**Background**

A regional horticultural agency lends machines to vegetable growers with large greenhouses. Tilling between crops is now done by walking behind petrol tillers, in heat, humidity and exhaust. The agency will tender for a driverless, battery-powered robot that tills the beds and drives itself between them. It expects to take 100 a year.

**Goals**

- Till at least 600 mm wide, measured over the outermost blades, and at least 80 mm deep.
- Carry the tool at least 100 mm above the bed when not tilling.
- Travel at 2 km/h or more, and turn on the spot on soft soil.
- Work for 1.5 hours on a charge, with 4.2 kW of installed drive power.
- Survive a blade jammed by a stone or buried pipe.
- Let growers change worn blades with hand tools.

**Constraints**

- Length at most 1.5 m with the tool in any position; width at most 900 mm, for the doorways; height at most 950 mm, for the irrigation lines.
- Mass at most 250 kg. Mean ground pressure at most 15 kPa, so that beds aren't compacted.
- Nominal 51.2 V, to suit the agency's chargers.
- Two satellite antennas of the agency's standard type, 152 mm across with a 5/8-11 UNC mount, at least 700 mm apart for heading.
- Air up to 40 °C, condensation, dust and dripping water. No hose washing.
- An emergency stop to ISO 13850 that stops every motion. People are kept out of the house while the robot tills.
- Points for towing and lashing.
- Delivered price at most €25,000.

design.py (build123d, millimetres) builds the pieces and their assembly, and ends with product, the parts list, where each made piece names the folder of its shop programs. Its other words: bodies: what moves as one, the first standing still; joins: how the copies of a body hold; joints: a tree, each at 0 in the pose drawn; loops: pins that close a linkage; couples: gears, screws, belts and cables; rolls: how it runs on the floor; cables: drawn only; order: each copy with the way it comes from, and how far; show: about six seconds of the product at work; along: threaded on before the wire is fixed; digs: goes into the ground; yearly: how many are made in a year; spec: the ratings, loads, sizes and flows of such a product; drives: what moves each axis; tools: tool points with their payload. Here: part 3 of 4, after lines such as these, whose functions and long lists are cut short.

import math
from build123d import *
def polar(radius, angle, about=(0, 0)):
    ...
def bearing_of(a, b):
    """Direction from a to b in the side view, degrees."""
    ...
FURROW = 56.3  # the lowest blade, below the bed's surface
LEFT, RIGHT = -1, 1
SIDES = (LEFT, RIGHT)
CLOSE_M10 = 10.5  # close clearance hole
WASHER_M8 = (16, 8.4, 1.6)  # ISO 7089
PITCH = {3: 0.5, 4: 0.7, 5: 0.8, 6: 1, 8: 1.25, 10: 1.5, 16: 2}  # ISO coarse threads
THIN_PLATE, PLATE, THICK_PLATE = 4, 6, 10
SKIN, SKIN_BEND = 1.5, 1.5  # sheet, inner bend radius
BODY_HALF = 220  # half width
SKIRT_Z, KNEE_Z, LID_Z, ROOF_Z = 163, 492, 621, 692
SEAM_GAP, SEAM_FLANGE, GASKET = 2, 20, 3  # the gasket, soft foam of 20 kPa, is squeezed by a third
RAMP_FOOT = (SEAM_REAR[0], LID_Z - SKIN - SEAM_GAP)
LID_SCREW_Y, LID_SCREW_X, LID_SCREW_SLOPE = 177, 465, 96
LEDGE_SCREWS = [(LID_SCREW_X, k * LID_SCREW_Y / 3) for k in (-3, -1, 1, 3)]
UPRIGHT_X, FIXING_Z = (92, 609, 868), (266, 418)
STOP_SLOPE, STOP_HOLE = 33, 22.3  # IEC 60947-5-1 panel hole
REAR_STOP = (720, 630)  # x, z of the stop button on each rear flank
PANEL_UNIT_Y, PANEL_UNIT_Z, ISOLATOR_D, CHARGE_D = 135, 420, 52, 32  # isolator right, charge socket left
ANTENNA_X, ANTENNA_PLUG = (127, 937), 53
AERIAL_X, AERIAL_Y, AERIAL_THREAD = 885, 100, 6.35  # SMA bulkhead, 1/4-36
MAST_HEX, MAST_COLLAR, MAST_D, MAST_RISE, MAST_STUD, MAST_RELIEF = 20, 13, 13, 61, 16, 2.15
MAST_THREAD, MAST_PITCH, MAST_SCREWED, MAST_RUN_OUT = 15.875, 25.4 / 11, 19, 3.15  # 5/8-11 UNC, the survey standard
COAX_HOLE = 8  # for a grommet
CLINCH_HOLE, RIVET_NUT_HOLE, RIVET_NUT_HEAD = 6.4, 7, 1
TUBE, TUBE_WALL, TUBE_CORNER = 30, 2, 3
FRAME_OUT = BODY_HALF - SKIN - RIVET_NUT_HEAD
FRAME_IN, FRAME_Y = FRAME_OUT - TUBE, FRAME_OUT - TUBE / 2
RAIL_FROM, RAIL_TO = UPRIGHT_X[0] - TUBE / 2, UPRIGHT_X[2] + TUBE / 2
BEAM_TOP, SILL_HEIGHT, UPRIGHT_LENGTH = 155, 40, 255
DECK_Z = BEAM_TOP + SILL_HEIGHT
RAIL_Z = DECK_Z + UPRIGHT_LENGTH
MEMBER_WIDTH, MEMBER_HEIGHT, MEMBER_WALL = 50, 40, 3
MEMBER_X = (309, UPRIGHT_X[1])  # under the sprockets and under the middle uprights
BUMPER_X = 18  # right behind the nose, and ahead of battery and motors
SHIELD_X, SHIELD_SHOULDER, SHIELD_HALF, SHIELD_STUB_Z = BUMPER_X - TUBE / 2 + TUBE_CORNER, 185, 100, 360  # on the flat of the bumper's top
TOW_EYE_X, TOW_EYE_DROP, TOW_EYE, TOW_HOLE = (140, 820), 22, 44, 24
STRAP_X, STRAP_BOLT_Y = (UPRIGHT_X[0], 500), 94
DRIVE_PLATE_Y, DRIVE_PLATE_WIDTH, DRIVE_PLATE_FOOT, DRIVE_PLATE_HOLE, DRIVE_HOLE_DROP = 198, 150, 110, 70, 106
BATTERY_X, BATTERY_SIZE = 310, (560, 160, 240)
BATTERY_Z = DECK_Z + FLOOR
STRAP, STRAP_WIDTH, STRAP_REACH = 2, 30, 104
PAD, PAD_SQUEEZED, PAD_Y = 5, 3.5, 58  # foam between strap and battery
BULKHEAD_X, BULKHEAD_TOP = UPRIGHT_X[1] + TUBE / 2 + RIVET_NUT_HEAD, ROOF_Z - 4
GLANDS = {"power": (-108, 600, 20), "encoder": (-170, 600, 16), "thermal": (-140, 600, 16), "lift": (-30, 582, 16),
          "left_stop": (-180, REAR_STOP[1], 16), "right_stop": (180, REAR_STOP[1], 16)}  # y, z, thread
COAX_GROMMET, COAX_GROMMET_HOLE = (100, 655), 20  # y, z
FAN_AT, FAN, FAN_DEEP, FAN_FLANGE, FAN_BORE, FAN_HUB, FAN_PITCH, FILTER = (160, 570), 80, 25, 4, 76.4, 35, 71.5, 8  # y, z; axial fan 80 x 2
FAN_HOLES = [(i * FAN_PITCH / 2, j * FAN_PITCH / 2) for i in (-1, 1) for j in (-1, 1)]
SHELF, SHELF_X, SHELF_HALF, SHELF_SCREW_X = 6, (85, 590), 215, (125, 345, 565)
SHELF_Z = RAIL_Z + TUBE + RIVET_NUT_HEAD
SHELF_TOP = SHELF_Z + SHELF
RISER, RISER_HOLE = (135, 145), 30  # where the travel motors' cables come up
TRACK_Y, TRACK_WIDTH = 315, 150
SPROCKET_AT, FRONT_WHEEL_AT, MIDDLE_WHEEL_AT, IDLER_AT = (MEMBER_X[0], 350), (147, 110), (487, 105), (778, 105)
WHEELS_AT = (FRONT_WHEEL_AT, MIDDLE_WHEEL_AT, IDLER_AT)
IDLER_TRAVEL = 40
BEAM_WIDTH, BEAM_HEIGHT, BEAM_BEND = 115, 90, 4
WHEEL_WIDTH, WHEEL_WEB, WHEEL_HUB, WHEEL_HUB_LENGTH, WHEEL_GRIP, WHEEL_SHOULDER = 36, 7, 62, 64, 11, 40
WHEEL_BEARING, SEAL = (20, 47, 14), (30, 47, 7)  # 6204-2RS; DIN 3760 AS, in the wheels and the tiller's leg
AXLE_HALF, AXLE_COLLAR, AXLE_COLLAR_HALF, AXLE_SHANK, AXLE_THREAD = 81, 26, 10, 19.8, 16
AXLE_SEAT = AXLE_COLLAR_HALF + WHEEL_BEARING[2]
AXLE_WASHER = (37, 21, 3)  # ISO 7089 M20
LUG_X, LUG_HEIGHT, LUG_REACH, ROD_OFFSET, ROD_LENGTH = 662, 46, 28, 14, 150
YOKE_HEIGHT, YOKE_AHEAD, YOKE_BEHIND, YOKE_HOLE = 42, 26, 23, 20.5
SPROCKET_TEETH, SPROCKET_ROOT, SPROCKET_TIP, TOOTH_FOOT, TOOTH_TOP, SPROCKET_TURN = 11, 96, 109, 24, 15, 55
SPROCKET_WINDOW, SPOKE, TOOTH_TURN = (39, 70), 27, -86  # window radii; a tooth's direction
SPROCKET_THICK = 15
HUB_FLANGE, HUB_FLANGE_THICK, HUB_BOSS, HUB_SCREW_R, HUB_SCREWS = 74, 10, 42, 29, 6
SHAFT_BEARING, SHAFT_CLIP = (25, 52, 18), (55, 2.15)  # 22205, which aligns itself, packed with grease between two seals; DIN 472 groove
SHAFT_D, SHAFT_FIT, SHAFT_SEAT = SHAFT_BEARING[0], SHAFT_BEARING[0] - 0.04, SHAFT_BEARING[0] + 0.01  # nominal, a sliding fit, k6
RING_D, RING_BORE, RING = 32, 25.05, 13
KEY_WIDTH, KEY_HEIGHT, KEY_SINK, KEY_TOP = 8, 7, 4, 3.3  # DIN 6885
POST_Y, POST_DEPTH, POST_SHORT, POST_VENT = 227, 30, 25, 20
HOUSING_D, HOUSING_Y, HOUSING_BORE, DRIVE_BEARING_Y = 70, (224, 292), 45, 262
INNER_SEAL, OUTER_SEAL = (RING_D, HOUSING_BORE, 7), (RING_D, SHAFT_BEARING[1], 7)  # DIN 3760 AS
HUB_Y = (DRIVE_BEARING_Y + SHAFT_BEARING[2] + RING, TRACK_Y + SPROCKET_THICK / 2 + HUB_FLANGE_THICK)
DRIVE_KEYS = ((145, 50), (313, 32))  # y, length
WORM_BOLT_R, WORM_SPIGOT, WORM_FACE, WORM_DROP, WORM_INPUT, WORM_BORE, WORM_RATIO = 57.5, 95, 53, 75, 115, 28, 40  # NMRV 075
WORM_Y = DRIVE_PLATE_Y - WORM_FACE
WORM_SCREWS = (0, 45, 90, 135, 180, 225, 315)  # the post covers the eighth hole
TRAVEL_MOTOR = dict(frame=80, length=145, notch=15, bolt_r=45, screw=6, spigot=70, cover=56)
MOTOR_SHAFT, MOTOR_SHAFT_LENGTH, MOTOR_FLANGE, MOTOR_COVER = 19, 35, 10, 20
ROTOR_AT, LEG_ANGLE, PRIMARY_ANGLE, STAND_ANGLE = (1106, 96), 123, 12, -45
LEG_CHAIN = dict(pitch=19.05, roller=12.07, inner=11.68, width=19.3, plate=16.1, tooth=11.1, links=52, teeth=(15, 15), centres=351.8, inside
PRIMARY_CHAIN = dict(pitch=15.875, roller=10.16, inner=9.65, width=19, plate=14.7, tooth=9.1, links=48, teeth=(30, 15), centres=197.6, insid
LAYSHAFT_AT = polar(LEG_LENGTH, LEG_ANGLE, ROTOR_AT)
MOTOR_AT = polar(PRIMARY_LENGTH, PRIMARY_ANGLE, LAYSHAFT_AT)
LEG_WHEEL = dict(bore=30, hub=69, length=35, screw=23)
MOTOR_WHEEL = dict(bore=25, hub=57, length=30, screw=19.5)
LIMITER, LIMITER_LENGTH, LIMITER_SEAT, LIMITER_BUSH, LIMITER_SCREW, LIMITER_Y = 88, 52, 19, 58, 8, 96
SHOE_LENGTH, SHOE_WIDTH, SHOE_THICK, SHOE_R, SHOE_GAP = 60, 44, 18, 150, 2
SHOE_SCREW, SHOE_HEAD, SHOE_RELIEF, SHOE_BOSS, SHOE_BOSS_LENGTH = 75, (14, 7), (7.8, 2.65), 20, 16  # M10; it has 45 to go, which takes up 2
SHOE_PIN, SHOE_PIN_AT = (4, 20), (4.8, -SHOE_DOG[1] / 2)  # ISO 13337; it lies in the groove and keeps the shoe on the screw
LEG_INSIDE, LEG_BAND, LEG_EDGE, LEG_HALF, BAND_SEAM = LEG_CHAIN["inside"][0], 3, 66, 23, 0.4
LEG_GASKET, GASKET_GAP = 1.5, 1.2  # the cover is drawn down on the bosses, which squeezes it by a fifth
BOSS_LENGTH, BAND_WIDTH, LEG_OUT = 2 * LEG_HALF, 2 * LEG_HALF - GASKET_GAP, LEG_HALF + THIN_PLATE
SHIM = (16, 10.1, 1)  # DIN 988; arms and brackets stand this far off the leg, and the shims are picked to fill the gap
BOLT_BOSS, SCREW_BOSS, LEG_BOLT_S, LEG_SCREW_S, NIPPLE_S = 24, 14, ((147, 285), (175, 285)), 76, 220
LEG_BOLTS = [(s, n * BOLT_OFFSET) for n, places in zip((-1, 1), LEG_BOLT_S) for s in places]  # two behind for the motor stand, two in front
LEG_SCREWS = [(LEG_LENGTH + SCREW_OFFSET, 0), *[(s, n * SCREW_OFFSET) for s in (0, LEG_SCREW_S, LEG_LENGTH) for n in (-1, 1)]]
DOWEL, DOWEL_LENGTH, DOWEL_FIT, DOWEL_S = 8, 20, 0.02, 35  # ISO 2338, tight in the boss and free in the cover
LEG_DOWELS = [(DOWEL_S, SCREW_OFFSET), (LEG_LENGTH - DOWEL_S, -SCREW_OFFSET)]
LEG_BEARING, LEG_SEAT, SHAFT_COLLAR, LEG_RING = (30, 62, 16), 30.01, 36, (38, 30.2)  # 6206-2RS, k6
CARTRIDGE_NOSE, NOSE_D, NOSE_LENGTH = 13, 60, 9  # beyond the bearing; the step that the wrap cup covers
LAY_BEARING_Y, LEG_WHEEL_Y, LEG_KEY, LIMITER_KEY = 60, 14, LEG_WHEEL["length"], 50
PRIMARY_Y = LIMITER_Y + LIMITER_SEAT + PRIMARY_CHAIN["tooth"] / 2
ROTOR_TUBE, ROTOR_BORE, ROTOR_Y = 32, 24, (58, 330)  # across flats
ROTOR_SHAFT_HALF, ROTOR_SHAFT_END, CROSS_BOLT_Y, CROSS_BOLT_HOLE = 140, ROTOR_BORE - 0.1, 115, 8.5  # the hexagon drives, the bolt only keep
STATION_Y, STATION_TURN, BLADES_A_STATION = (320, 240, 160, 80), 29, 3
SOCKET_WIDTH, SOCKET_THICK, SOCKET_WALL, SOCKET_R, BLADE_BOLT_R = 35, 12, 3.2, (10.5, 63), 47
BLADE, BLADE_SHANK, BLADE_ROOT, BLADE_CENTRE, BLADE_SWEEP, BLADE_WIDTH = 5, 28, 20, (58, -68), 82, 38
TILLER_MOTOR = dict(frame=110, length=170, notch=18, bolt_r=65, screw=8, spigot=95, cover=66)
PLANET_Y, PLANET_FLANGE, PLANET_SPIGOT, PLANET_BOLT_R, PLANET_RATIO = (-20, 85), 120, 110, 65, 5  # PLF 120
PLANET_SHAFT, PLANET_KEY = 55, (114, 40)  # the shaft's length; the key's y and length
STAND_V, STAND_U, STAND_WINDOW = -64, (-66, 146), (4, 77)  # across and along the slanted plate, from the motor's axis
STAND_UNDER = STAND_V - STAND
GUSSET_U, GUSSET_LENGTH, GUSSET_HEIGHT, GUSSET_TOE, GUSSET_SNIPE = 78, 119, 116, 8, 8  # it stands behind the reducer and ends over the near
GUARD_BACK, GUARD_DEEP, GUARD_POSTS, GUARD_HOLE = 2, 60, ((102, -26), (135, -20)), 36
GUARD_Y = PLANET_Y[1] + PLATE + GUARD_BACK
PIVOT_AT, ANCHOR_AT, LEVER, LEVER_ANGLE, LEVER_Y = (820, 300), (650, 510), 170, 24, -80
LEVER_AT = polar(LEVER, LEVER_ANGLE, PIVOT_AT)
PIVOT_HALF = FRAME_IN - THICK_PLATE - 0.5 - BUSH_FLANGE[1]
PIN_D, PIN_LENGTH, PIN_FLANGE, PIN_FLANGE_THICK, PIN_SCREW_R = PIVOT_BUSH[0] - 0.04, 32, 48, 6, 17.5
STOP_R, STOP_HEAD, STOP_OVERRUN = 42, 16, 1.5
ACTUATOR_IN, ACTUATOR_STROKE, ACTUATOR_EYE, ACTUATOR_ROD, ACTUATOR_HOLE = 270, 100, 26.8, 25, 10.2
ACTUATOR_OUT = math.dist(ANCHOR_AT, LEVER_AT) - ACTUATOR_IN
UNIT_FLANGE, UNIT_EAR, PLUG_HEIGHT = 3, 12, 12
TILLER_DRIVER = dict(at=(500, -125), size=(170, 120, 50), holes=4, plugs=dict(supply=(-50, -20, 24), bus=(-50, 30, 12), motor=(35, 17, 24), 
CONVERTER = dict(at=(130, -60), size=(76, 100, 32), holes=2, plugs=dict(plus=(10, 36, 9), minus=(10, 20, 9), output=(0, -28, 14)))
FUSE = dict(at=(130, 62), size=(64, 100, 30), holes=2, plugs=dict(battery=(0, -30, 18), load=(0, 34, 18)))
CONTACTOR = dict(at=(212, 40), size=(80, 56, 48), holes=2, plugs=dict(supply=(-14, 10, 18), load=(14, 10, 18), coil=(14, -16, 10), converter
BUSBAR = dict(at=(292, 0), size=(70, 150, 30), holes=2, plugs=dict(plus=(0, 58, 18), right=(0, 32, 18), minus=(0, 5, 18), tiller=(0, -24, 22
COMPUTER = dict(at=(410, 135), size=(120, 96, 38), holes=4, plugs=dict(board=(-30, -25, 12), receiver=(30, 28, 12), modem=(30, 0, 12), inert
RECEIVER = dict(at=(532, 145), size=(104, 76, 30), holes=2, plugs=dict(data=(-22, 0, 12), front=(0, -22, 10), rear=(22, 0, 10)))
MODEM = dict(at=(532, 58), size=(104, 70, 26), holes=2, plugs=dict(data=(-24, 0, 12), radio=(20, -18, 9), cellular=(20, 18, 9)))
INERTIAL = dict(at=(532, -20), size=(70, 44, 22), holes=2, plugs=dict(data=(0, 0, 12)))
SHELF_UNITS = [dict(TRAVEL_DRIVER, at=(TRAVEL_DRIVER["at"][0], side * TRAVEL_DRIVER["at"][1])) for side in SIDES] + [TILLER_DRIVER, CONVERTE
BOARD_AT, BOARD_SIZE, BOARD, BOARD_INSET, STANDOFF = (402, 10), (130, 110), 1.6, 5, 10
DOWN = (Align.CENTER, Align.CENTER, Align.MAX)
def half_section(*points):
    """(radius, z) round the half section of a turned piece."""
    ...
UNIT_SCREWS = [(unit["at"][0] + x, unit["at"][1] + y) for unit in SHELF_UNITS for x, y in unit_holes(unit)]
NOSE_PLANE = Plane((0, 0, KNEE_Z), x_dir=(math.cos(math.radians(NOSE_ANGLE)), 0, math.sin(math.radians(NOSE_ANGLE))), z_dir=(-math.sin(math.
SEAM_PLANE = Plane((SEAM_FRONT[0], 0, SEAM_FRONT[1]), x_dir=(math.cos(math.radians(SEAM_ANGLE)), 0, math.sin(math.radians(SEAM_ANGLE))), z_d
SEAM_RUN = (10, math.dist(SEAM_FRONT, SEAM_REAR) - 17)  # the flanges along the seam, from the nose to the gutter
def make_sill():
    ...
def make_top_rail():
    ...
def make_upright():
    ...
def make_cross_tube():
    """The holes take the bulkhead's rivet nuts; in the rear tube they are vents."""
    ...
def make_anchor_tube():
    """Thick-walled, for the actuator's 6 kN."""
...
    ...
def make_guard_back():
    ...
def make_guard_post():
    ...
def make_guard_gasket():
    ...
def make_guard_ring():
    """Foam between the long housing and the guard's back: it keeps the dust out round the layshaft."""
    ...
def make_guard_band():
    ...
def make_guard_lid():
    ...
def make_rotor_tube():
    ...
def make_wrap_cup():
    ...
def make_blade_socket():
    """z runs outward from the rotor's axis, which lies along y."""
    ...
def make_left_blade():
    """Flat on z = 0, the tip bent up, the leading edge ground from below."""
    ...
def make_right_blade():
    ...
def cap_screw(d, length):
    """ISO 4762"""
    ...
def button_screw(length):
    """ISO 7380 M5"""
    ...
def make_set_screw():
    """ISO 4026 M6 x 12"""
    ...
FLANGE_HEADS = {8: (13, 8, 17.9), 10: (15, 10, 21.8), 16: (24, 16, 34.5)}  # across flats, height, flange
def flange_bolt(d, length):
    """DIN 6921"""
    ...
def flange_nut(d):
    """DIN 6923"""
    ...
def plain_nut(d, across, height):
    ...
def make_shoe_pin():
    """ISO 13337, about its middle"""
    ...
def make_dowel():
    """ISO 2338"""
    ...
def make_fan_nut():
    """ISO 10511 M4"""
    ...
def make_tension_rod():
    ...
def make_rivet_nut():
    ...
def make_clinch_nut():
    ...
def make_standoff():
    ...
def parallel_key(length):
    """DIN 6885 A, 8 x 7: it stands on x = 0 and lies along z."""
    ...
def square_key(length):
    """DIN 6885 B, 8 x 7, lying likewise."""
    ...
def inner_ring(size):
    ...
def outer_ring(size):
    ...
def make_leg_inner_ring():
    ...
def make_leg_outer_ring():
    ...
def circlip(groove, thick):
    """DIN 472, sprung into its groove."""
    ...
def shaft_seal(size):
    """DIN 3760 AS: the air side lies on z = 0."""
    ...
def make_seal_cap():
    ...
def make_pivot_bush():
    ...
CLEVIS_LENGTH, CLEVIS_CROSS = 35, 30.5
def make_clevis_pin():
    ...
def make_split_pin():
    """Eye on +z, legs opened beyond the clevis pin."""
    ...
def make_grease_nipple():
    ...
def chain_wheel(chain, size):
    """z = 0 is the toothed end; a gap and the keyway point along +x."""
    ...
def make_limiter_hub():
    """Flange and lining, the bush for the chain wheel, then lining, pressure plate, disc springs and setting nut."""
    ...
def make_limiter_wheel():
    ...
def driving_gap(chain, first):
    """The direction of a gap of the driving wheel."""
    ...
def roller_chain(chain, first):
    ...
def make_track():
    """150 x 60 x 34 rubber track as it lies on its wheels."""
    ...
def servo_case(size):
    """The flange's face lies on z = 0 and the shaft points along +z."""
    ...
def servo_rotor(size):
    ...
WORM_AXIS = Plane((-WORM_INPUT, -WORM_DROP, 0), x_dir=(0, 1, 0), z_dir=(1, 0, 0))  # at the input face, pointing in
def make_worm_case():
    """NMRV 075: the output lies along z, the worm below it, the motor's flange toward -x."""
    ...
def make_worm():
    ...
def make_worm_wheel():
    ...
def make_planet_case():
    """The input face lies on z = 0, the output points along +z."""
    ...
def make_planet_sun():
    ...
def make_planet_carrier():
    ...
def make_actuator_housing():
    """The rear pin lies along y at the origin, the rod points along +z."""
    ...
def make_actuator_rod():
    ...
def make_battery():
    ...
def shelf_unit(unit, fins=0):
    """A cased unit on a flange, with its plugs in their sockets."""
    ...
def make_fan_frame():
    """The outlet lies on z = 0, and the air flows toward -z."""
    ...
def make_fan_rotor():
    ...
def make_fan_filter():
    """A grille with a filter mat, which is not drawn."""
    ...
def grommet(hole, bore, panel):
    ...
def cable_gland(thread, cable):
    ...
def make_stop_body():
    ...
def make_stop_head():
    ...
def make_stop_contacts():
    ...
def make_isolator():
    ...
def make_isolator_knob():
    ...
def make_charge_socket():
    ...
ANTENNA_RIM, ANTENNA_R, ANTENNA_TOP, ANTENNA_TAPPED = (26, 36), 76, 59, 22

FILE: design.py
def make_antenna_base():
    with BuildPart() as base:
        revolve(half_section((0, 0), (24, 0), (26, 3), (46, ANTENNA_RIM[0] - 2), (46, ANTENNA_RIM[0]), (ANTENNA_R - 5, ANTENNA_RIM[0]), (ANTENNA_R - 5, ANTENNA_RIM[1]), (0, ANTENNA_RIM[1])), Axis.Z)
        Hole(MAST_THREAD / 2, ANTENNA_TAPPED)
        with Locations((ANTENNA_PLUG, 0, ANTENNA_RIM[0])):
            Cylinder(11.1 / 2, 10, align=DOWN)  # TNC socket, 7/16-28
    return base.part


def make_antenna_bumper():
    with BuildPart() as bumper:
        with Locations((0, 0, ANTENNA_RIM[0])):
            add(sleeve(2 * ANTENNA_R, 2 * ANTENNA_R - 10, ANTENNA_RIM[1] - ANTENNA_RIM[0]))
        fillet(bumper.edges().filter_by(GeomType.CIRCLE).group_by(SortBy.RADIUS)[-1], 3)
    return bumper.part


def make_antenna_dome():
    rim = (ANTENNA_R - 3, ANTENNA_RIM[1])
    with BuildPart() as dome:
        with BuildSketch(Plane.XZ):
            with BuildLine():
                TangentArc((0, ANTENNA_TOP), (rim[0], rim[1] + 2), tangent=(1, 0))
                Polyline((rim[0], rim[1] + 2), rim, (0, rim[1]), (0, ANTENNA_TOP))
            make_face()
        revolve(axis=Axis.Z)
    return dome.part


def make_antenna_plug():
    with BuildPart() as plug:
        Cylinder(7, 18, align=DOWN)
        Hole(11.1 / 2, 7)
    return plug.part


def make_plug_boot():
    with BuildPart() as boot:
        with Locations((0, 0, -18)):
            Cone(3, 5, 22, align=DOWN)
    return boot.part


def make_aerial():
    with BuildPart() as aerial:
        revolve(half_section((0, -11), (AERIAL_THREAD / 2, -11), (AERIAL_THREAD / 2, 0), (5, 0), (5, 10), (3.5, 16), (3.2, 84), (0, 84)), Axis.Z)
        fillet(aerial.edges().group_by(Axis.Z)[-1], 2.5)
    return aerial.part


# ---------------------------------------------------------------- places

BED = Pos(0, 0, FURROW)  # the surface of the soil
FLIP = Rot(180, 0, 0)


def side_view(x, z, y=0, turn=0):
    """x and y lie in the side view, turned anticlockwise; z points to the robot's left."""
    return Location((x, y, z), (90, 0, 0)) * Rot(0, 0, turn)


def plate(at, middle, thick, turn=0):
    return side_view(*at, middle + thick / 2, turn)


def facing(at, out, side, turn=0):
    """z points outward on that side, so far from the robot's middle."""
    return Location((at[0], side * out, at[1]), (-90 * side, 0, 0)) * Rot(0, 0, -side * turn)


def along_x(x, y, z):
    return Pos(x, y, z) * Plane.YZ.location


def on_leg(point):
    return polar(math.hypot(*point), bearing_of((0, 0), point) + LEG_ANGLE, ROTOR_AT)


def on_guard(point):
    return polar(math.hypot(*point), bearing_of((0, 0), point) + PRIMARY_ANGLE, LAYSHAFT_AT)


def ring_of(radius, count, start=0):
    return [Pos(*polar(radius, start + k * 360 / count)) for k in range(count)]


FACES = (-1, 1)  # of a track beam
WHEEL_PLACES = [facing(at, TRACK_Y, side, 90 * (at == MIDDLE_WHEEL_AT)) for side in SIDES for at in WHEELS_AT]
BEARING_PLACES = [place * Pos(0, 0, z) for place in WHEEL_PLACES for z in (-AXLE_SEAT, AXLE_COLLAR_HALF)]
TENSIONERS = [(side, face) for side in SIDES for face in FACES]
YOKE_X = IDLER_AT[0] - YOKE_AHEAD
NUT_M10 = 8.4


def on_rod(x, side, face):
    return along_x(x, side * TRACK_Y + face * (BEAM_WIDTH / 2 + ROD_OFFSET), IDLER_AT[1]) * Rot(0, 0, 90 - 90 * face)


DRIVE_TURN = {LEFT: SPROCKET_TURN, RIGHT: 2 * TOOTH_TURN - SPROCKET_TURN}  # the teeth stand alike on both sides


def on_drive(out, side):
    return facing(SPROCKET_AT, out, side, DRIVE_TURN[side])


REDUCERS = [side_view(*SPROCKET_AT, side * WORM_Y) for side in SIDES]
WORMS = [place * WORM_AXIS.location for place in REDUCERS]
PANEL_FIXINGS = [((x, z), side) for side in SIDES for x in UPRIGHT_X for z in FIXING_Z]
STRAP_BOLTS = [(x, side * STRAP_BOLT_Y) for x in STRAP_X for side in SIDES]
LID_FIXINGS = [*[NOSE_PLANE.location * Pos(LID_SCREW_SLOPE, side * LID_SCREW_Y) for side in SIDES], *[Pos(x, y, LID_Z) for x, y in LEDGE_SCREWS]]
CLINCH_PLACES = [*[place * Pos(0, 0, -2 * SKIN) * FLIP for place in LID_FIXINGS[:2]], *[Pos(x, y, RAMP_FOOT[1]) for x, y in LEDGE_SCREWS]]  # on the ledge the lid seats on the nuts
STOP_PLACE = NOSE_PLANE.location * Pos(STOP_SLOPE, 0)
STOP_PLACES = [STOP_PLACE, *[facing(REAR_STOP, BODY_HALF, side) for side in SIDES]]
CHARGE_PLACE, ISOLATOR_PLACE = (Location((0, side * PANEL_UNIT_Y, PANEL_UNIT_Z), (0, -90, 0)) for side in SIDES)
UNDER_SKIN = Pos(0, 0, -SKIN) * FLIP
MASTS = [Pos(ANTENNA_X[0], 0, LID_Z), Pos(ANTENNA_X[1], 0, ROOF_Z) * Rot(0, 0, 180)]
ANTENNAS = [place * Pos(0, 0, MAST_RISE) for place in MASTS]
ANTENNA_PLUGS = [place * Pos(ANTENNA_PLUG, 0, ANTENNA_RIM[0] - 3) for place in ANTENNAS]
AERIALS = [Pos(AERIAL_X, side * AERIAL_Y, ROOF_Z) for side in SIDES]
GLAND_PLACES = [along_x(BULKHEAD_X + SKIN, y, z) for y, z, _ in GLANDS.values()]
FAN_PLACE, FILTER_PLACE = (along_x(x, *FAN_AT) for x in (BULKHEAD_X - FAN_DEEP, BULKHEAD_X + SKIN))
ACTUATOR_ANGLE = bearing_of(ANCHOR_AT, LEVER_AT)
ACTUATOR_PLACE = Pos(ANCHOR_AT[0], LEVER_Y, ANCHOR_AT[1]) * Rot(0, 90 - ACTUATOR_ANGLE, 0)
CLEVISES = [side_view(*at, LEVER_Y - ACTUATOR_EYE / 2) for at in (ANCHOR_AT, LEVER_AT)]
ARM_Y = LEG_OUT + SHIM[2] + PLATE / 2
ROTOR_TURN = STATION_TURN + 90  # the directions of the three shafts' keys
LAYSHAFT_TURN = LEG_ANGLE + driving_gap(LEG_CHAIN, ROTOR_TURN - LEG_ANGLE)
CARRIER_TURN = PRIMARY_ANGLE + driving_gap(PRIMARY_CHAIN, 0) + 120
LEG_SHAFTS = ((ROTOR_AT, ROTOR_TURN), (LAYSHAFT_AT, LAYSHAFT_TURN))
LEG_WHEELS = [side_view(*at, LEG_WHEEL_Y, turn) for at, turn in LEG_SHAFTS]
LIMITER_PLACE, MOTOR_WHEEL_PLACE = facing(LAYSHAFT_AT, LIMITER_Y, RIGHT, LAYSHAFT_TURN), side_view(*MOTOR_AT, PRIMARY_Y + PRIMARY_CHAIN["tooth"] / 2, CARRIER_TURN)
SET_SCREWS = [place * Pos(bore / 2 - KEY_SINK + KEY_HEIGHT + 12, 0, z) * Rot(0, 90, 0) for place, bore, z in (
    *[(place, LEG_WHEEL["bore"], LEG_WHEEL["screw"]) for place in LEG_WHEELS], (LIMITER_PLACE, LEG_BEARING[0], LIMITER_SCREW), (MOTOR_WHEEL_PLACE, MOTOR_WHEEL["bore"], MOTOR_WHEEL["screw"]))]
LEG_BEARINGS = [facing(ROTOR_AT, LEG_OUT, LEFT), facing(ROTOR_AT, LEG_OUT, RIGHT), facing(LAYSHAFT_AT, LEG_OUT, LEFT), facing(LAYSHAFT_AT, LAY_BEARING_Y, RIGHT)]
SEAL_SEATS = [place * Pos(0, 0, LEG_BEARING[2] + CARTRIDGE_NOSE - 2) * FLIP for place in LEG_BEARINGS]
PLANET_PLACE, MOTOR_PLACE, CARRIER_PLACE = (facing(MOTOR_AT, PLANET_Y[0], RIGHT, turn) for turn in (STAND_ANGLE, STAND_ANGLE + 180, CARRIER_TURN))
GUARD_LID_Y = GUARD_Y + GUARD_DEEP
CHAIN_CASES = [(side_view(*ROTOR_AT, LEG_HALF, LEG_ANGLE), LEG_CHAIN, LEG_BAND), (side_view(*LAYSHAFT_AT, GUARD_LID_Y, PRIMARY_ANGLE), PRIMARY_CHAIN, SKIN)]  # the band's place, its chain and thickness
BLADES = [(side, y, STATION_TURN + (2 * k + station) * 180 / BLADES_A_STATION, (-1) ** (k + station) * -side)
          for side in SIDES for station, y in enumerate(STATION_Y) for k in range(BLADES_A_STATION)]  # side, station, direction, hand


def on_blade_bolt(side, y, angle, offset):
    return facing(polar(BLADE_BOLT_R, angle, ROTOR_AT), y + offset, side, angle)


def on_shelf(unit):
    return Pos(*unit["at"], SHELF_TOP)


if __name__ == "__main__":
    m5x12, rivet_nut, seal = button_screw(12), make_rivet_nut(), shaft_seal(SEAL)
    nut_m10, flange_nut_m10, flange_nut_m16 = plain_nut(10, 16, NUT_M10), flange_nut(10), flange_nut(16)
    sill, top_rail, upright, cross_tube, cross_member = make_sill(), make_top_rail(), make_upright(), make_cross_tube(), make_cross_member()
    wheel, axle, axle_spacer, track, sprocket = make_wheel(), make_axle(), make_axle_spacer(), make_track(), make_sprocket()
    leg_plate, screw_boss, short_housing = make_leg_plate(), make_screw_boss(), make_short_housing()
    blade_socket, left_blade, right_blade = make_blade_socket(), make_left_blade(), make_right_blade()
    m4x8, m6x16, m8x20, m8x25 = cap_screw(4, 8), cap_screw(6, 16), cap_screw(8, 20), cap_screw(8, 25)
    blade_bolt = flange_bolt(10, 25)

    assembly = Compound(children=[
        *[BED * side_view(x, BEAM_TOP - MEMBER_HEIGHT / 2) * cross_member for x in MEMBER_X],  # Cross member
        *[BED * Pos(0, side * TRACK_Y) * make_track_beam() for side in SIDES],  # Track beam
        *[BED * along_x(x - THIN_PLATE / 2, side * TRACK_Y, BEAM_TOP - THIN_PLATE) * make_beam_rib() for side in SIDES for x in MEMBER_X],  # Beam rib
        *[BED * along_x(RAIL_FROM, side * FRAME_Y, BEAM_TOP + SILL_HEIGHT / 2) * sill for side in SIDES],  # Sill
        *[BED * along_x(BUMPER_X + TUBE / 2, side * FRAME_Y, DECK_Z - TUBE / 2) * make_bumper_stub() for side in SIDES],  # Bumper stub
        BED * side_view(BUMPER_X, DECK_Z - TUBE / 2) * make_bumper(),  # Bumper-1
        *[BED * along_x(SHIELD_X + PLATE, side * FRAME_Y, SHIELD_STUB_Z) * make_shield_stub() for side in SIDES],  # Shield stub
        BED * along_x(SHIELD_X, 0, DECK_Z) * make_battery_shield(),  # Battery shield-1
        *[BED * plate((x, BEAM_TOP - TOW_EYE_DROP), side * (FRAME_IN - PLATE / 2), PLATE) * make_tow_eye() for side in SIDES for x in TOW_EYE_X],  # Tow eye
        *[BED * Pos(x, side * FRAME_Y, DECK_Z) * Rot(0, 0, 90 - 90 * side) * upright for side in SIDES for x in UPRIGHT_X],  # Upright
        *[BED * along_x(RAIL_FROM, side * FRAME_Y, RAIL_Z + TUBE / 2) * top_rail for side in SIDES],  # Top rail
        *[BED * side_view(x, DECK_Z - TUBE / 2) * make_battery_bearer() for x in STRAP_X],  # Battery bearer
        *[BED * side_view(x, DECK_Z - TUBE / 2, 0, turn) * cross_tube for x, turn in zip(UPRIGHT_X[1:], (-90, 180))],  # Cross tube
        BED * side_view(UPRIGHT_X[1], RAIL_Z + TUBE / 2, 0, -90) * make_anchor_tube(),  # Anchor tube-1
        *[BED * plate(SPROCKET_AT, side * (DRIVE_PLATE_Y + PLATE / 2), PLATE) * make_drive_plate() for side in SIDES],  # Drive plate
        *[BED * Pos(SPROCKET_AT[0], side * (POST_Y + POST_DEPTH / 2), BEAM_TOP) * Rot(0, 0, 90 + 90 * side) * make_drive_post() for side in SIDES],  # Drive post
        *[BED * facing(SPROCKET_AT, HOUSING_Y[0], side) * make_drive_housing() for side in SIDES],  # Drive housing
        *[BED * plate(PIVOT_AT, side * (FRAME_IN - THICK_PLATE / 2), THICK_PLATE) * make_hitch_plate() for side in SIDES],  # Hitch plate
        BED * plate(ANCHOR_AT, LEVER_Y, PLATE) * make_anchor_tab(),  # Anchor tab-1
        *[BED * on_rod(LUG_X, side, face) * make_tension_lug() for side, face in TENSIONERS],  # Tension lug
        *[BED * facing(at, FRAME_OUT, side) * rivet_nut for at, side in PANEL_FIXINGS],  # Panel rivet nut
        *[BED * Pos(x, y, RAIL_Z + TUBE) * rivet_nut for x, y in SHELF_SCREWS],  # Shelf rivet nut
        *[BED * along_x(BULKHEAD_X - RIVET_NUT_HEAD, y, z) * rivet_nut for y, z in BULKHEAD_SCREWS],  # Bulkhead rivet nut

        *[BED * place * wheel for place in WHEEL_PLACES],  # Wheel
        *[BED * place * axle for place in WHEEL_PLACES],  # Axle
        *[BED * place * inner_ring(WHEEL_BEARING) for place in BEARING_PLACES],  # Wheel bearing inner ring

        *[BED * place * outer_ring(WHEEL_BEARING) for place in BEARING_PLACES],  # Wheel bearing outer ring
        *[BED * Pos(0, side * TRACK_Y) * facing(at, WHEEL_HUB_LENGTH / 2, face) * FLIP * seal for side in SIDES for at in WHEELS_AT for face in FACES],  # Wheel seal
        *[BED * Pos(0, side * TRACK_Y) * facing(at, AXLE_SEAT, face) * axle_spacer for side in SIDES for at in WHEELS_AT for face in FACES],  # Axle spacer
        *[BED * Pos(0, side * TRACK_Y) * facing(at, BEAM_WIDTH / 2, face) * sleeve(*AXLE_WASHER) for side in SIDES for at in WHEELS_AT[:2] for face in FACES],  # Axle washer
        *[BED * Pos(0, side * TRACK_Y) * facing(at, BEAM_WIDTH / 2 + (THIN_PLATE if at == IDLER_AT else AXLE_WASHER[2]), face) * flange_nut_m16 for side in SIDES for at in WHEELS_AT for face in FACES],  # Axle nut
        *[BED * Pos(0, side * TRACK_Y) * facing(IDLER_AT, BEAM_WIDTH / 2, face) * make_yoke_plate() for side, face in TENSIONERS],  # Yoke plate
        *[BED * on_rod(YOKE_X - THICK_PLATE, side, face) * make_yoke_block() for side, face in TENSIONERS],  # Yoke block
        *[BED * on_rod(YOKE_X, side, face) * make_tension_rod() for side, face in TENSIONERS],  # Tension rod
        *[BED * on_rod(YOKE_X - THICK_PLATE, side, face) * FLIP * nut_m10 for side, face in TENSIONERS],  # Rod lock nut
        *[BED * on_rod(LUG_X + THICK_PLATE, side, face) * nut_m10 for side, face in TENSIONERS],  # Tension nut
        *[BED * on_rod(LUG_X, side, face) * FLIP * nut_m10 for side, face in TENSIONERS],  # Tension lock nut
        *[BED * side_view(0, 0, side * TRACK_Y) * track for side in SIDES],  # Rubber track

        *[BED * place * make_worm_case() for place in REDUCERS],  # Worm reducer case
        *[BED * place * make_worm() for place in WORMS],  # Worm
        *[BED * on_drive(WORM_Y, side) * make_worm_wheel() for side in SIDES],  # Worm wheel
        *[BED * place * servo_case(TRAVEL_MOTOR) for place in WORMS],  # Travel motor case
        *[BED * place * servo_rotor(TRAVEL_MOTOR) for place in WORMS],  # Travel motor rotor
        *[BED * place * hole * Pos(0, 0, -MOTOR_FLANGE) * FLIP * cap_screw(6, 20) for place in WORMS for hole in ring_of(TRAVEL_MOTOR["bolt_r"], 4, 45)],  # Travel motor screw
        *[BED * facing(polar(WORM_BOLT_R, angle, SPROCKET_AT), DRIVE_PLATE_Y + PLATE, side) * sleeve(*WASHER_M8) for side in SIDES for angle in WORM_SCREWS],  # Reducer washer
        *[BED * facing(polar(WORM_BOLT_R, angle, SPROCKET_AT), DRIVE_PLATE_Y + PLATE + WASHER_M8[2], side) * m8x20 for side in SIDES for angle in WORM_SCREWS],  # Reducer screw
        *[BED * on_drive(0, side) * make_drive_shaft() for side in SIDES],  # Drive shaft
        *[BED * on_drive(DRIVE_KEYS[0][0], side) * Pos(WORM_BORE / 2 - KEY_SINK, 0) * parallel_key(DRIVE_KEYS[0][1]) for side in SIDES],  # Reducer key
        *[BED * on_drive(DRIVE_KEYS[1][0], side) * Pos(SHAFT_D / 2 - KEY_SINK, 0) * parallel_key(DRIVE_KEYS[1][1]) for side in SIDES],  # Hub key
        *[BED * on_drive(DRIVE_BEARING_Y, side) * inner_ring(SHAFT_BEARING) for side in SIDES],  # Drive bearing inner ring
        *[BED * on_drive(DRIVE_BEARING_Y, side) * outer_ring(SHAFT_BEARING) for side in SIDES],  # Drive bearing outer ring
        *[BED * facing(SPROCKET_AT, DRIVE_BEARING_Y + SHAFT_BEARING[2], side) * circlip(SHAFT_CLIP[0], 2) for side in SIDES],  # Drive circlip
        *[BED * on_drive(HUB_Y[0] - RING, side) * make_spacer_ring() for side in SIDES],  # Spacer ring
        *[BED * facing(SPROCKET_AT, HOUSING_Y[0], side) * shaft_seal(INNER_SEAL) for side in SIDES],  # Inner drive seal
        *[BED * facing(SPROCKET_AT, HOUSING_Y[1], side) * FLIP * shaft_seal(OUTER_SEAL) for side in SIDES],  # Outer drive seal
        *[BED * on_drive(HUB_Y[0], side) * make_sprocket_hub() for side in SIDES],  # Sprocket hub
        *[BED * on_drive(TRACK_Y - SPROCKET_THICK / 2, side) * sprocket for side in SIDES],  # Sprocket
        *[BED * on_drive(HUB_Y[1], side) * hole * m8x25 for side in SIDES for hole in ring_of(HUB_SCREW_R, HUB_SCREWS, 30)],  # Sprocket screw
        *[BED * on_drive(HUB_Y[1], side) * flange_nut_m16 for side in SIDES],  # Hub nut

        BED * Pos(BATTERY_X, 0, DECK_Z) * make_floor(),  # Floor-1
        BED * Pos(BATTERY_X, 0, BATTERY_Z) * make_battery(),  # Battery-1
        *[BED * Pos(x, 0, BATTERY_Z) * make_battery_strap() for x in STRAP_X],  # Battery strap
        *[BED * Pos(x, side * PAD_Y, BATTERY_Z + BATTERY_SIZE[2]) * make_battery_pad() for x in STRAP_X for side in SIDES],  # Battery pad
        *[BED * Pos(x, y, BATTERY_Z + STRAP) * m6x16 for x, y in STRAP_BOLTS],  # Strap screw
        BED * along_x(BULKHEAD_X, 0, 0) * make_bulkhead(),  # Bulkhead-1
        *[BED * along_x(BULKHEAD_X + SKIN, y, z) * m5x12 for y, z in BULKHEAD_SCREWS],  # Bulkhead screw
        BED * GLAND_PLACES[0] * cable_gland(20, 13),  # Power gland-1
        BED * GLAND_PLACES[0] * UNDER_SKIN * plain_nut(20, 26, 6),  # Power gland nut-1
        *[BED * place * cable_gland(16, 8) for place in GLAND_PLACES[1:]],  # Signal gland
        *[BED * place * UNDER_SKIN * plain_nut(16, 22, 5) for place in GLAND_PLACES[1:]],  # Signal gland nut
        BED * along_x(BULKHEAD_X + SKIN, *COAX_GROMMET) * grommet(COAX_GROMMET_HOLE, 15, SKIN),  # Bulkhead grommet-1
        BED * FAN_PLACE * make_fan_frame(),  # Fan frame-1
        BED * FAN_PLACE * make_fan_rotor(),  # Fan rotor-1
        BED * FILTER_PLACE * make_fan_filter(),  # Fan filter-1
        *[BED * FILTER_PLACE * Pos(*hole, FILTER) * cap_screw(4, 20) for hole in FAN_HOLES],  # Fan screw
        *[BED * FAN_PLACE * Pos(*hole, FAN_DEEP - FAN_FLANGE) * FLIP * make_fan_nut() for hole in FAN_HOLES],  # Fan nut

        BED * Pos(0, 0, SHELF_Z) * make_shelf(),  # Shelf-1
        *[BED * Pos(x, y, SHELF_TOP) * button_screw(16) for x, y in SHELF_SCREWS],  # Shelf screw
        *[BED * Pos(RISER[0], side * RISER[1], SHELF_TOP) * grommet(RISER_HOLE, 26, SHELF) for side in SIDES],  # Shelf grommet
        *[BED * on_shelf(unit) * shelf_unit(unit, fins=9) for unit in SHELF_UNITS[:2]],  # Travel driver
        BED * on_shelf(TILLER_DRIVER) * shelf_unit(TILLER_DRIVER, fins=11),  # Tiller driver-1
        BED * on_shelf(CONVERTER) * shelf_unit(CONVERTER),  # Converter-1
        BED * on_shelf(FUSE) * shelf_unit(FUSE),  # Fuse holder-1
        BED * on_shelf(CONTACTOR) * shelf_unit(CONTACTOR),  # Contactor-1
        BED * on_shelf(BUSBAR) * shelf_unit(BUSBAR),  # Distribution block-1
        BED * on_shelf(COMPUTER) * shelf_unit(COMPUTER, fins=7),  # Navigation computer-1
        BED * on_shelf(RECEIVER) * shelf_unit(RECEIVER),  # RTK receiver-1
        BED * on_shelf(MODEM) * shelf_unit(MODEM),  # Modem-1
        BED * on_shelf(INERTIAL) * shelf_unit(INERTIAL),  # Inertial unit-1
        *[BED * Pos(x, y, SHELF_TOP + UNIT_FLANGE) * m4x8 for x, y in UNIT_SCREWS],  # Unit screw
        *[BED * Pos(x, y, SHELF_TOP) * make_standoff() for x, y in STANDOFFS],  # Standoff
        BED * Pos(*BOARD_AT, SHELF_TOP + STANDOFF) * make_control_board(),  # Control board-1
        *[BED * Pos(x, y, SHELF_TOP + STANDOFF + BOARD) * cap_screw(3, 6) for x, y in STANDOFFS],  # Board screw

        BED * make_left_side(),  # Left side-1
        BED * make_right_side(),  # Right side-1
        BED * make_nose(),  # Nose-1
        BED * make_rear_cover(),  # Rear cover-1
        BED * make_gutter(),  # Gutter-1
        BED * NOSE_PLANE.location * Pos(0, 0, -2 * SKIN) * make_lid_tab(),  # Lid tab-1
        *[BED * place * make_clinch_nut() for place in CLINCH_PLACES],  # Clinch nut
        *[BED * facing(at, BODY_HALF, side) * m5x12 for at, side in PANEL_FIXINGS if at[0] != UPRIGHT_X[2]],  # Panel screw
        *[BED * facing(at, BODY_HALF, side) * cap_screw(5, 12) for at, side in PANEL_FIXINGS if at[0] == UPRIGHT_X[2]],  # Tail screw
        *[BED * SEAM_PLANE.location * Pos(SEAM_RUN[0], side * (BODY_HALF - SEAM_FLANGE / 2 - SKIN)) * make_lid_gasket() for side in SIDES],  # Lid gasket
        BED * Pos(0, 0, RAMP_FOOT[1]) * make_ledge_gasket(),  # Ledge gasket-1
        BED * make_lid_top(),  # Lid top-1
        BED * make_left_cheek(),  # Left cheek-1
        BED * make_right_cheek(),  # Right cheek-1
        *[BED * place * button_screw(8) for place in LID_FIXINGS],  # Lid screw
        *[BED * place * make_stop_body() for place in STOP_PLACES],  # Stop button body
        *[BED * place * make_stop_head() for place in STOP_PLACES],  # Stop button head
        *[BED * place * UNDER_SKIN * plain_nut(22, 27, 6) for place in STOP_PLACES],  # Stop button nut
        *[BED * place * make_stop_contacts() for place in STOP_PLACES],  # Stop button contacts
        BED * ISOLATOR_PLACE * make_isolator(),  # Isolator-1
        BED * ISOLATOR_PLACE * make_isolator_knob(),  # Isolator knob-1
        BED * ISOLATOR_PLACE * UNDER_SKIN * plain_nut(ISOLATOR_D, 60, 7),  # Isolator nut-1
        BED * CHARGE_PLACE * make_charge_socket(),  # Charge socket-1
        BED * CHARGE_PLACE * UNDER_SKIN * plain_nut(CHARGE_D, 38, 5),  # Charge socket nut-1
        *[BED * place * make_antenna_post() for place in MASTS],  # Antenna post
        *[BED * place * UNDER_SKIN * make_antenna_plate() for place in MASTS],  # Antenna plate
        *[BED * place * UNDER_SKIN * Pos(0, 0, THIN_PLATE) * flange_nut_m10 for place in MASTS],  # Post nut
        *[BED * place * make_antenna_base() for place in ANTENNAS],  # Antenna base
        *[BED * place * make_antenna_bumper() for place in ANTENNAS],  # Antenna bumper
        *[BED * place * make_antenna_dome() for place in ANTENNAS],  # Antenna dome
        *[BED * place * make_antenna_plug() for place in ANTENNA_PLUGS],  # Antenna plug
        *[BED * place * make_plug_boot() for place in ANTENNA_PLUGS],  # Plug boot
        *[BED * place * Pos(ANTENNA_PLUG, 0) * grommet(COAX_HOLE, 5, SKIN) for place in MASTS],  # Antenna grommet
        *[BED * place * make_aerial() for place in AERIALS],  # Aerial
        *[BED * place * UNDER_SKIN * plain_nut(AERIAL_THREAD, 8, 2) for place in AERIALS],  # Aerial nut

        BED * side_view(*PIVOT_AT) * make_pivot_tube(),  # Pivot tube-1
        *[BED * plate(ROTOR_AT, side * ARM_Y, PLATE, LEG_ANGLE) * make_lift_arm() for side in SIDES],  # Lift arm
        BED * plate(PIVOT_AT, LEVER_Y, PLATE, LEVER_ANGLE) * make_lift_lever(),  # Lift lever-1
        *[BED * plate(PIVOT_AT, side * (PIVOT_HALF - 1 - PLATE / 2), PLATE) * make_lift_stop() for side in SIDES],  # Lift stop
        *[BED * facing(PIVOT_AT, PIVOT_HALF, side) * make_pivot_bush() for side in SIDES],  # Pivot bush
        *[BED * facing(PIVOT_AT, FRAME_IN, side) * make_pivot_pin() for side in SIDES],  # Pivot pin
        *[BED * facing(PIVOT_AT, FRAME_IN + PIN_FLANGE_THICK, side) * hole * m6x16 for side in SIDES for hole in ring_of(PIN_SCREW_R, 3)],  # Pin screw
        *[BED * facing(polar(STOP_R, 180, PIVOT_AT), FRAME_IN - THICK_PLATE, side) * FLIP * cap_screw(10, 12) for side in SIDES],  # Lift stop screw
        BED * ACTUATOR_PLACE * make_actuator_housing(),  # Actuator housing-1
        BED * ACTUATOR_PLACE * Pos(0, 0, ACTUATOR_OUT) * make_actuator_rod(),  # Actuator rod-1
        *[BED * place * make_clevis_pin() for place in CLEVISES],  # Clevis pin
        *[BED * place * Pos(0, 0, -ACTUATOR_EYE - 0.2) * FLIP * sleeve(20, CLOSE_M10, 2) for place in CLEVISES],  # Clevis washer
        *[BED * place * Pos(0, 0, -CLEVIS_CROSS) * Rot(-90, 0, 0) * Rot(0, 0, 90) * make_split_pin() for place in CLEVISES],  # Split pin

        *[BED * plate(ROTOR_AT, side * (LEG_HALF + THIN_PLATE / 2), THIN_PLATE, LEG_ANGLE) * leg_plate for side in SIDES],  # Leg plate
        BED * CHAIN_CASES[0][0] * make_leg_band(),  # Leg band-1
        *[BED * side_view(*on_leg(point), LEG_HALF) * make_bolt_boss() for point in LEG_BOLTS],  # Bolt boss
        *[BED * place * screw_boss for place in (*[side_view(*on_leg(point), LEG_HALF) for point in LEG_SCREWS], *[Pos(x, y, DECK_Z - BOSS_LENGTH) for x, y in STRAP_BOLTS])],  # Screw boss
        *[BED * side_view(*on_leg(point), LEG_HALF) * make_dowel_boss() for point in LEG_DOWELS],  # Dowel boss
        *[BED * facing(on_leg(point), LEG_OUT - DOWEL_LENGTH + 1, LEFT) * make_dowel() for point in LEG_DOWELS],  # Dowel
        BED * side_view(*ROTOR_AT, LEG_GASKET - LEG_HALF, LEG_ANGLE) * make_leg_gasket(),  # Leg gasket-1
        *[BED * facing(on_leg(point), LEG_OUT, LEFT) * m6x16 for point in LEG_SCREWS],  # Leg screw
        *[BED * facing(on_leg((NIPPLE_S, 0)), LEG_OUT, side) * make_grease_nipple() for side in SIDES],  # Grease nipple
        *[BED * place * Pos(0, 0, -THIN_PLATE) * short_housing for place in LEG_BEARINGS[:3]],  # Short housing
        BED * facing(LAYSHAFT_AT, LEG_HALF, RIGHT) * make_long_housing(),  # Long housing-1
        *[BED * place * make_leg_inner_ring() for place in LEG_BEARINGS],  # Leg bearing inner ring
        *[BED * place * make_leg_outer_ring() for place in LEG_BEARINGS],  # Leg bearing outer ring
        *[BED * SEAL_SEATS[k] * seal for k in (0, 1, 3)],  # Shaft seal
        BED * SEAL_SEATS[2] * make_seal_cap(),  # Seal cap-1
        BED * facing(ROTOR_AT, 0, RIGHT, ROTOR_TURN) * make_rotor_shaft(),  # Rotor shaft-1
        BED * facing(LAYSHAFT_AT, 0, RIGHT, LAYSHAFT_TURN) * make_layshaft(),  # Layshaft-1
        *[BED * facing(at, LEG_OUT - LEG_RING_LENGTH, LEFT) * make_leg_ring() for at, _ in LEG_SHAFTS],  # Leg ring
        *[BED * place * chain_wheel(LEG_CHAIN, LEG_WHEEL) for place in LEG_WHEELS],  # Chain wheel
        *[BED * place * Pos(LEG_WHEEL["bore"] / 2 - KEY_SINK, 0, LEG_KEY / 2) * square_key(LEG_KEY) for place in LEG_WHEELS],  # Chain wheel key
        BED * LIMITER_PLACE * make_limiter_hub(),  # Torque limiter-1
        BED * facing(LAYSHAFT_AT, LIMITER_Y + LIMITER_SEAT, RIGHT, PRIMARY_ANGLE) * make_limiter_wheel(),  # Limiter chain wheel-1
        BED * LIMITER_PLACE * Pos(LEG_BEARING[0] / 2 - KEY_SINK, 0, LIMITER_LENGTH / 2) * parallel_key(LIMITER_KEY),  # Limiter key-1
        BED * MOTOR_WHEEL_PLACE * chain_wheel(PRIMARY_CHAIN, MOTOR_WHEEL),  # Motor chain wheel-1
        BED * facing(MOTOR_AT, PLANET_KEY[0], RIGHT, CARRIER_TURN) * Pos(MOTOR_WHEEL["bore"] / 2 - KEY_SINK, 0) * parallel_key(PLANET_KEY[1]),  # Planetary key-1
        *[BED * place * make_set_screw() for place in SET_SCREWS],  # Set screw
        BED * side_view(*ROTOR_AT, LEG_WHEEL_Y - LEG_CHAIN["tooth"] / 2, LEG_ANGLE) * roller_chain(LEG_CHAIN, ROTOR_TURN - LEG_ANGLE),  # Leg chain-1
        BED * side_view(*LAYSHAFT_AT, PRIMARY_Y, PRIMARY_ANGLE) * roller_chain(PRIMARY_CHAIN, 0),  # Primary chain-1
        *[BED * place * on_band(chain) * Pos(0, -SHOE_GAP, LEG_HALF) * make_chain_shoe() for place, chain, _ in CHAIN_CASES],  # Chain shoe
        *[BED * place * on_shoe_screw(chain, band) * make_shoe_boss() for place, chain, band in CHAIN_CASES],  # Shoe boss
        *[BED * place * on_shoe_screw(chain, band + SHOE_BOSS_LENGTH) * nut_m10 for place, chain, band in CHAIN_CASES],  # Shoe lock nut
        *[BED * place * on_shoe_screw(chain, SHOE_SCREW - SHOE_GAP) * make_shoe_screw() for place, chain, _ in CHAIN_CASES],  # Shoe screw
        *[BED * place * on_band(chain) * Pos(0, -SHOE_GAP, LEG_HALF) * Pos(*SHOE_PIN_AT) * make_shoe_pin() for place, chain, _ in CHAIN_CASES],  # Shoe pin
        *[BED * facing(on_leg(point), LEG_OUT, side) * sleeve(*SHIM) for point in LEG_BOLTS for side in SIDES],  # Leg shim
        *[BED * facing(on_leg(point), ARM_Y + PLATE / 2, RIGHT) * flange_bolt(10, 80) for point in LEG_BOLTS],  # Leg bolt
        *[BED * facing(on_leg(point), ARM_Y + PLATE / 2, LEFT) * flange_nut_m10 for point in LEG_BOLTS],  # Leg nut

        *[BED * plate(MOTOR_AT, side * ARM_Y, PLATE, STAND_ANGLE) * make_tiller_bracket() for side in SIDES],  # Tiller bracket
        BED * side_view(*MOTOR_AT, 0, STAND_ANGLE) * Pos(0, STAND_UNDER) * Rot(-90, 0, 0) * make_stand_plate(),  # Stand plate-1
        BED * plate(MOTOR_AT, PLANET_Y[1] + PLATE / 2, PLATE, STAND_ANGLE) * make_motor_plate(),  # Motor plate-1
        BED * side_view(*MOTOR_AT, PLANET_Y[1], STAND_ANGLE) * Pos(GUSSET_U, STAND_V) * Rot(0, -90, 0) * make_stand_gusset(),  # Stand gusset-1
        BED * PLANET_PLACE * make_planet_case(),  # Planetary case-1
        BED * MOTOR_PLACE * make_planet_sun(),  # Planetary sun-1
        BED * CARRIER_PLACE * make_planet_carrier(),  # Planetary carrier-1
        BED * MOTOR_PLACE * servo_case(TILLER_MOTOR),  # Tiller motor case-1
        BED * MOTOR_PLACE * servo_rotor(TILLER_MOTOR),  # Tiller motor rotor-1
        *[BED * MOTOR_PLACE * hole * Pos(0, 0, -MOTOR_FLANGE) * FLIP * m8x20 for hole in ring_of(TILLER_MOTOR["bolt_r"], 4, 45)],  # Tiller motor screw
        *[BED * facing(MOTOR_AT, GUARD_Y, RIGHT, STAND_ANGLE) * hole * m8x20 for hole in ring_of(PLANET_BOLT_R, 4, 45)],  # Planetary screw
        BED * side_view(*LAYSHAFT_AT, GUARD_Y, PRIMARY_ANGLE) * make_guard_back(),  # Guard back-1
        *[BED * facing(on_guard(point), GUARD_Y, RIGHT) * make_guard_post() for point in GUARD_POSTS],  # Guard post
        BED * side_view(*LAYSHAFT_AT, GUARD_Y + GASKET, PRIMARY_ANGLE) * make_guard_gasket(),  # Guard gasket-1
        BED * side_view(*LAYSHAFT_AT, GUARD_Y - GUARD_BACK) * make_guard_ring(),  # Guard ring-1
        BED * CHAIN_CASES[1][0] * make_guard_band(),  # Guard band-1
        BED * side_view(*LAYSHAFT_AT, GUARD_LID_Y + SKIN, PRIMARY_ANGLE) * make_guard_lid(),  # Guard lid-1
        *[BED * facing(on_guard(point), GUARD_LID_Y + SKIN, RIGHT) * cap_screw(6, 12) for point in GUARD_POSTS],  # Guard screw

        *[BED * facing(ROTOR_AT, ROTOR_Y[0], side, STATION_TURN) * make_rotor_tube() for side in SIDES],  # Rotor tube
        *[BED * facing(ROTOR_AT, ROTOR_Y[0], side, STATION_TURN) * make_wrap_cup() for side in SIDES],  # Wrap cup
        *[BED * Pos(ROTOR_AT[0], side * y, ROTOR_AT[1]) * Rot(0, 90 - angle, 0) * blade_socket for side, y, angle, _ in BLADES],  # Blade socket
        *[BED * side_view(*ROTOR_AT, side * y + BLADE / 2, angle) * left_blade for side, y, angle, hand in BLADES if hand > 0],  # Left blade
        *[BED * side_view(*ROTOR_AT, side * y - BLADE / 2, angle) * right_blade for side, y, angle, hand in BLADES if hand < 0],  # Right blade
        *[BED * on_blade_bolt(side, y, angle, -SOCKET_THICK / 2) * FLIP * blade_bolt for side, y, angle, _ in BLADES],  # Blade bolt

        *[BED * on_blade_bolt(side, y, angle, SOCKET_THICK / 2) * flange_nut_m10 for side, y, angle, _ in BLADES],  # Blade nut
        *[BED * side_view(*polar(ROTOR_TUBE / 2, ROTOR_TURN, ROTOR_AT), side * CROSS_BOLT_Y, ROTOR_TURN) * Rot(0, 90, 0) * flange_bolt(8, 45) for side in SIDES],  # Cross bolt
        *[BED * side_view(*polar(-ROTOR_TUBE / 2, ROTOR_TURN, ROTOR_AT), side * CROSS_BOLT_Y, ROTOR_TURN) * Rot(0, -90, 0) * flange_nut(8) for side in SIDES],  # Cross bolt nut
    ])


# ---------------------------------------------------------------- product

S235, S355, DC01, C45, CRMO = "mild steel S235", "structural steel S355", "steel DC01", "steel C45", "alloy steel 42CrMo4"
BLACK, WHITE, ZINC, YELLOW_ZINC, BLACKENED = "black paint", "white paint", "zinc steel", "#bfae84 zinc steel", "blackened steel"
X, Y, Z = Vector(1, 0, 0), Vector(0, 1, 0), Vector(0, 0, 1)
NAMED_SIDES = (("left", LEFT), ("right", RIGHT))
WHEEL_NAMES = ("front wheel", "middle wheel", "idler")
STOP_NAMES = ("stop button", "left stop button", "right stop button")
TENSION_NUTS = [f"{name} {'outer' if face == side else 'inner'} tension nut" for name, side in NAMED_SIDES for face in FACES]
NUT_RUN = IDLER_TRAVEL / PITCH[10] * 360


def made(material, finish, *names, **more):
    return {name: dict(folder=name.lower().replace(" ", "_"), material=material, finish=finish, **more) for name in names}


def standard(size, *names, **more):
    return {name: dict(bought=size, **more) for name in names}


def bought(what, material, finish, grams, *names, **more):
    return standard(what, *names, material=material, finish=finish, grams=grams, **more)


def thread(male, d, start, end, at=(0, 0), pitch=None):
    return {"male": male, "d": d, "pitch": pitch or PITCH[d], "from": [*at, start], "to": [*at, end]}


def flange_nuts(d, grams, *names, finish=ZINC):
    return bought(f"serrated flange nut M{d}, class 8, zinc plated, DIN 6923", "steel, class 8", finish, grams, *names, threads=[thread(False, d, 0, FLANGE_HEADS[d][1])])


def lock_nuts(d, grams, *names, finish=ZINC):
    return bought(f"all-metal self-locking flange nut M{d}, class 10, DIN 6927", "steel, class 10", finish, grams, *names, threads=[thread(False, d, 0, FLANGE_HEADS[d][1])])


def flange_bolts(d, length, grams, *names):
    return bought(f"hex flange bolt M{d} x {length}, class 8.8, zinc plated, DIN 6921", "steel, class 8.8", ZINC, grams, *names, threads=[thread(True, d, -length, min(0, 2 * d + 6 - length))])


def set_screw_hole(outside, bore, z):
    return [{"male": False, "d": 6, "pitch": PITCH[6], "from": [outside / 2, 0, z], "to": [bore / 2 + KEY_TOP, 0, z]}]


def seals(size, grams, *names):
    return bought("rotary shaft seal {} x {} x {}, type AS, nbr".format(*size), "rubber", "black rubber", grams, *names)


def one(name, number=1):
    return f"{name}-{number}"


def copies(name, count, group=0):
    """The first so many copies, or a later set of as many."""
    return [one(name, group * count + k + 1) for k in range(count)]


def each(number, *names):
    return [one(name, number) for name in names]


def joined(how, piece, *others):
    return [[piece, other, how] for other in others]


def way(at):
    """A direction in the side view."""
    return Vector(*polar(1, at)[:1], 0, polar(1, at)[1])


def put(names, come, travel=60, **more):
    return {"put": [names] if isinstance(names, str) else names, "from": list(come), "travel": travel, **more}


def first(*names):
    return {"put": list(names)}


def group(name, *steps):
    return {"group": name, "steps": list(steps)}


def spot(at, y):
    return [at[0], y, at[1] + FURROW]


def hinge(name, on, at, y=0, axis=-Y, **more):
    return {"name": name, "type": "hinge", "on": on, "moves": name, "at": spot(at, y), "axis": list(axis), **more}


WORM_REDUCER = "worm reducer NMRV 075, 40:1, hollow output 28, servo flange 80"
TRAVEL_SERVO = "brushless servo motor 48 V 750 W, 2.4 N m, 3000 r/min, frame 80, with encoder and 24 V spring brake"
TILLER_SERVO = "brushless servo motor 48 V 2700 W, 8.5 N m, 3000 r/min, frame 110, with encoder and thermistor, IP65"
PLANETARY = f"planetary reducer PLF 120, {PLANET_RATIO}:1, 195 N m rated, output shaft 25 x {PLANET_SHAFT}, tapped flange"
TORQUE_LIMITER = f"friction torque limiter {LIMITER} x {LIMITER_LENGTH}, 50 to 280 N m, set to 180, bore 30, keyway 8, with plate sprocket 10B-1 z30"
DRIVE_BEARING, TILLER_BEARING = "spherical roller bearing 22205, 25 x 52 x 18", "ball bearing 6206-2RS, 30 x 62 x 16"
ACTUATOR = f"electric linear actuator 24 V, 6000 N, 5 mm/s, stroke {ACTUATOR_STROKE}, self-locking, with end switches and potentiometer"
STOP_BUTTON = "emergency stop mushroom button, metal collar, hole 22, head 40, latching, 2 NC, IP65"
ISOLATOR = "battery isolator switch 60 V 275 A, panel hole 52, with detent"
CHARGE_SOCKET = "charge socket 60 V 30 A, 2 poles, panel hole 32, with screw cap"
ANTENNA = "GNSS survey antenna, 152 across, 5/8-11 mount, TNC socket"
COAX_PLUG = "TNC plug with boot for RG58"
AERIAL = "stub aerial with SMA bulkhead foot, 4G and 900 MHz"
FAN_NAME = "axial fan 80 x 80 x 25, 24 V, 64 m3/h"
GLAND = "black nylon gland M{} x 1.5 with lock nut, for cable of {} mm, IP68"

pieces = {
    **made(S235, BLACK, "Cross member", "Sill", "Upright", "Top rail", "Cross tube", "Battery bearer", "Drive plate", "Drive post", "Track beam", "Beam rib", "Tension lug", "Yoke plate", "Battery strap",
           "Bumper", "Bumper stub", "Shield stub", "Tow eye"),
    **made(S235, BLACK, "Drive housing", "Short housing", "Long housing", "Bolt boss", "Dowel boss", "Wrap cup"),
    **made(S235, BLACK, "Hitch plate", threads=[*[thread(False, 6, 0, THICK_PLATE, polar(PIN_SCREW_R, 120 * k)) for k in range(3)], thread(False, 10, 0, THICK_PLATE, (-STOP_R, 0))]),
    **made(S235, BLACK, "Yoke block", threads=[thread(False, 10, 0, THICK_PLATE)]),
    **made(S235, BLACK, "Screw boss", threads=[thread(False, 6, BOSS_LENGTH, BOSS_LENGTH - BOSS_TAPPED)]),
    **made(S235, BLACK, "Guard post", threads=[thread(False, 6, GUARD_DEEP, GUARD_DEEP - BOSS_TAPPED)]),
    **made(S235, BLACK, "Shoe boss", threads=[thread(False, 10, 0, SHOE_BOSS_LENGTH)]),
    **made(S355, BLACK, "Battery shield", "Anchor tube", "Anchor tab", "Pivot tube", "Lift arm", "Lift lever", "Lift stop", "Leg plate", "Leg band", "Tiller bracket", "Stand plate", "Motor plate", "Stand gusset",
           "Rotor tube", "Blade socket"),
    **made(DC01, BLACK, "Floor", "Bulkhead", "Guard back", "Guard band", "Guard lid"),
    **made(DC01, WHITE, "Left side", "Right side", "Nose", "Rear cover", "Gutter", "Lid tab", "Lid top", "Left cheek", "Right cheek"),
    **made(S235, WHITE, "Antenna plate"),
    **made("cast iron", BLACK, "Wheel"),
    **made(C45, ZINC, "Pivot pin"),
    **made(C45, ZINC, "Shoe screw", threads=[thread(True, 10, -SHOE_SCREW, -SHOE_RELIEF[1])]),
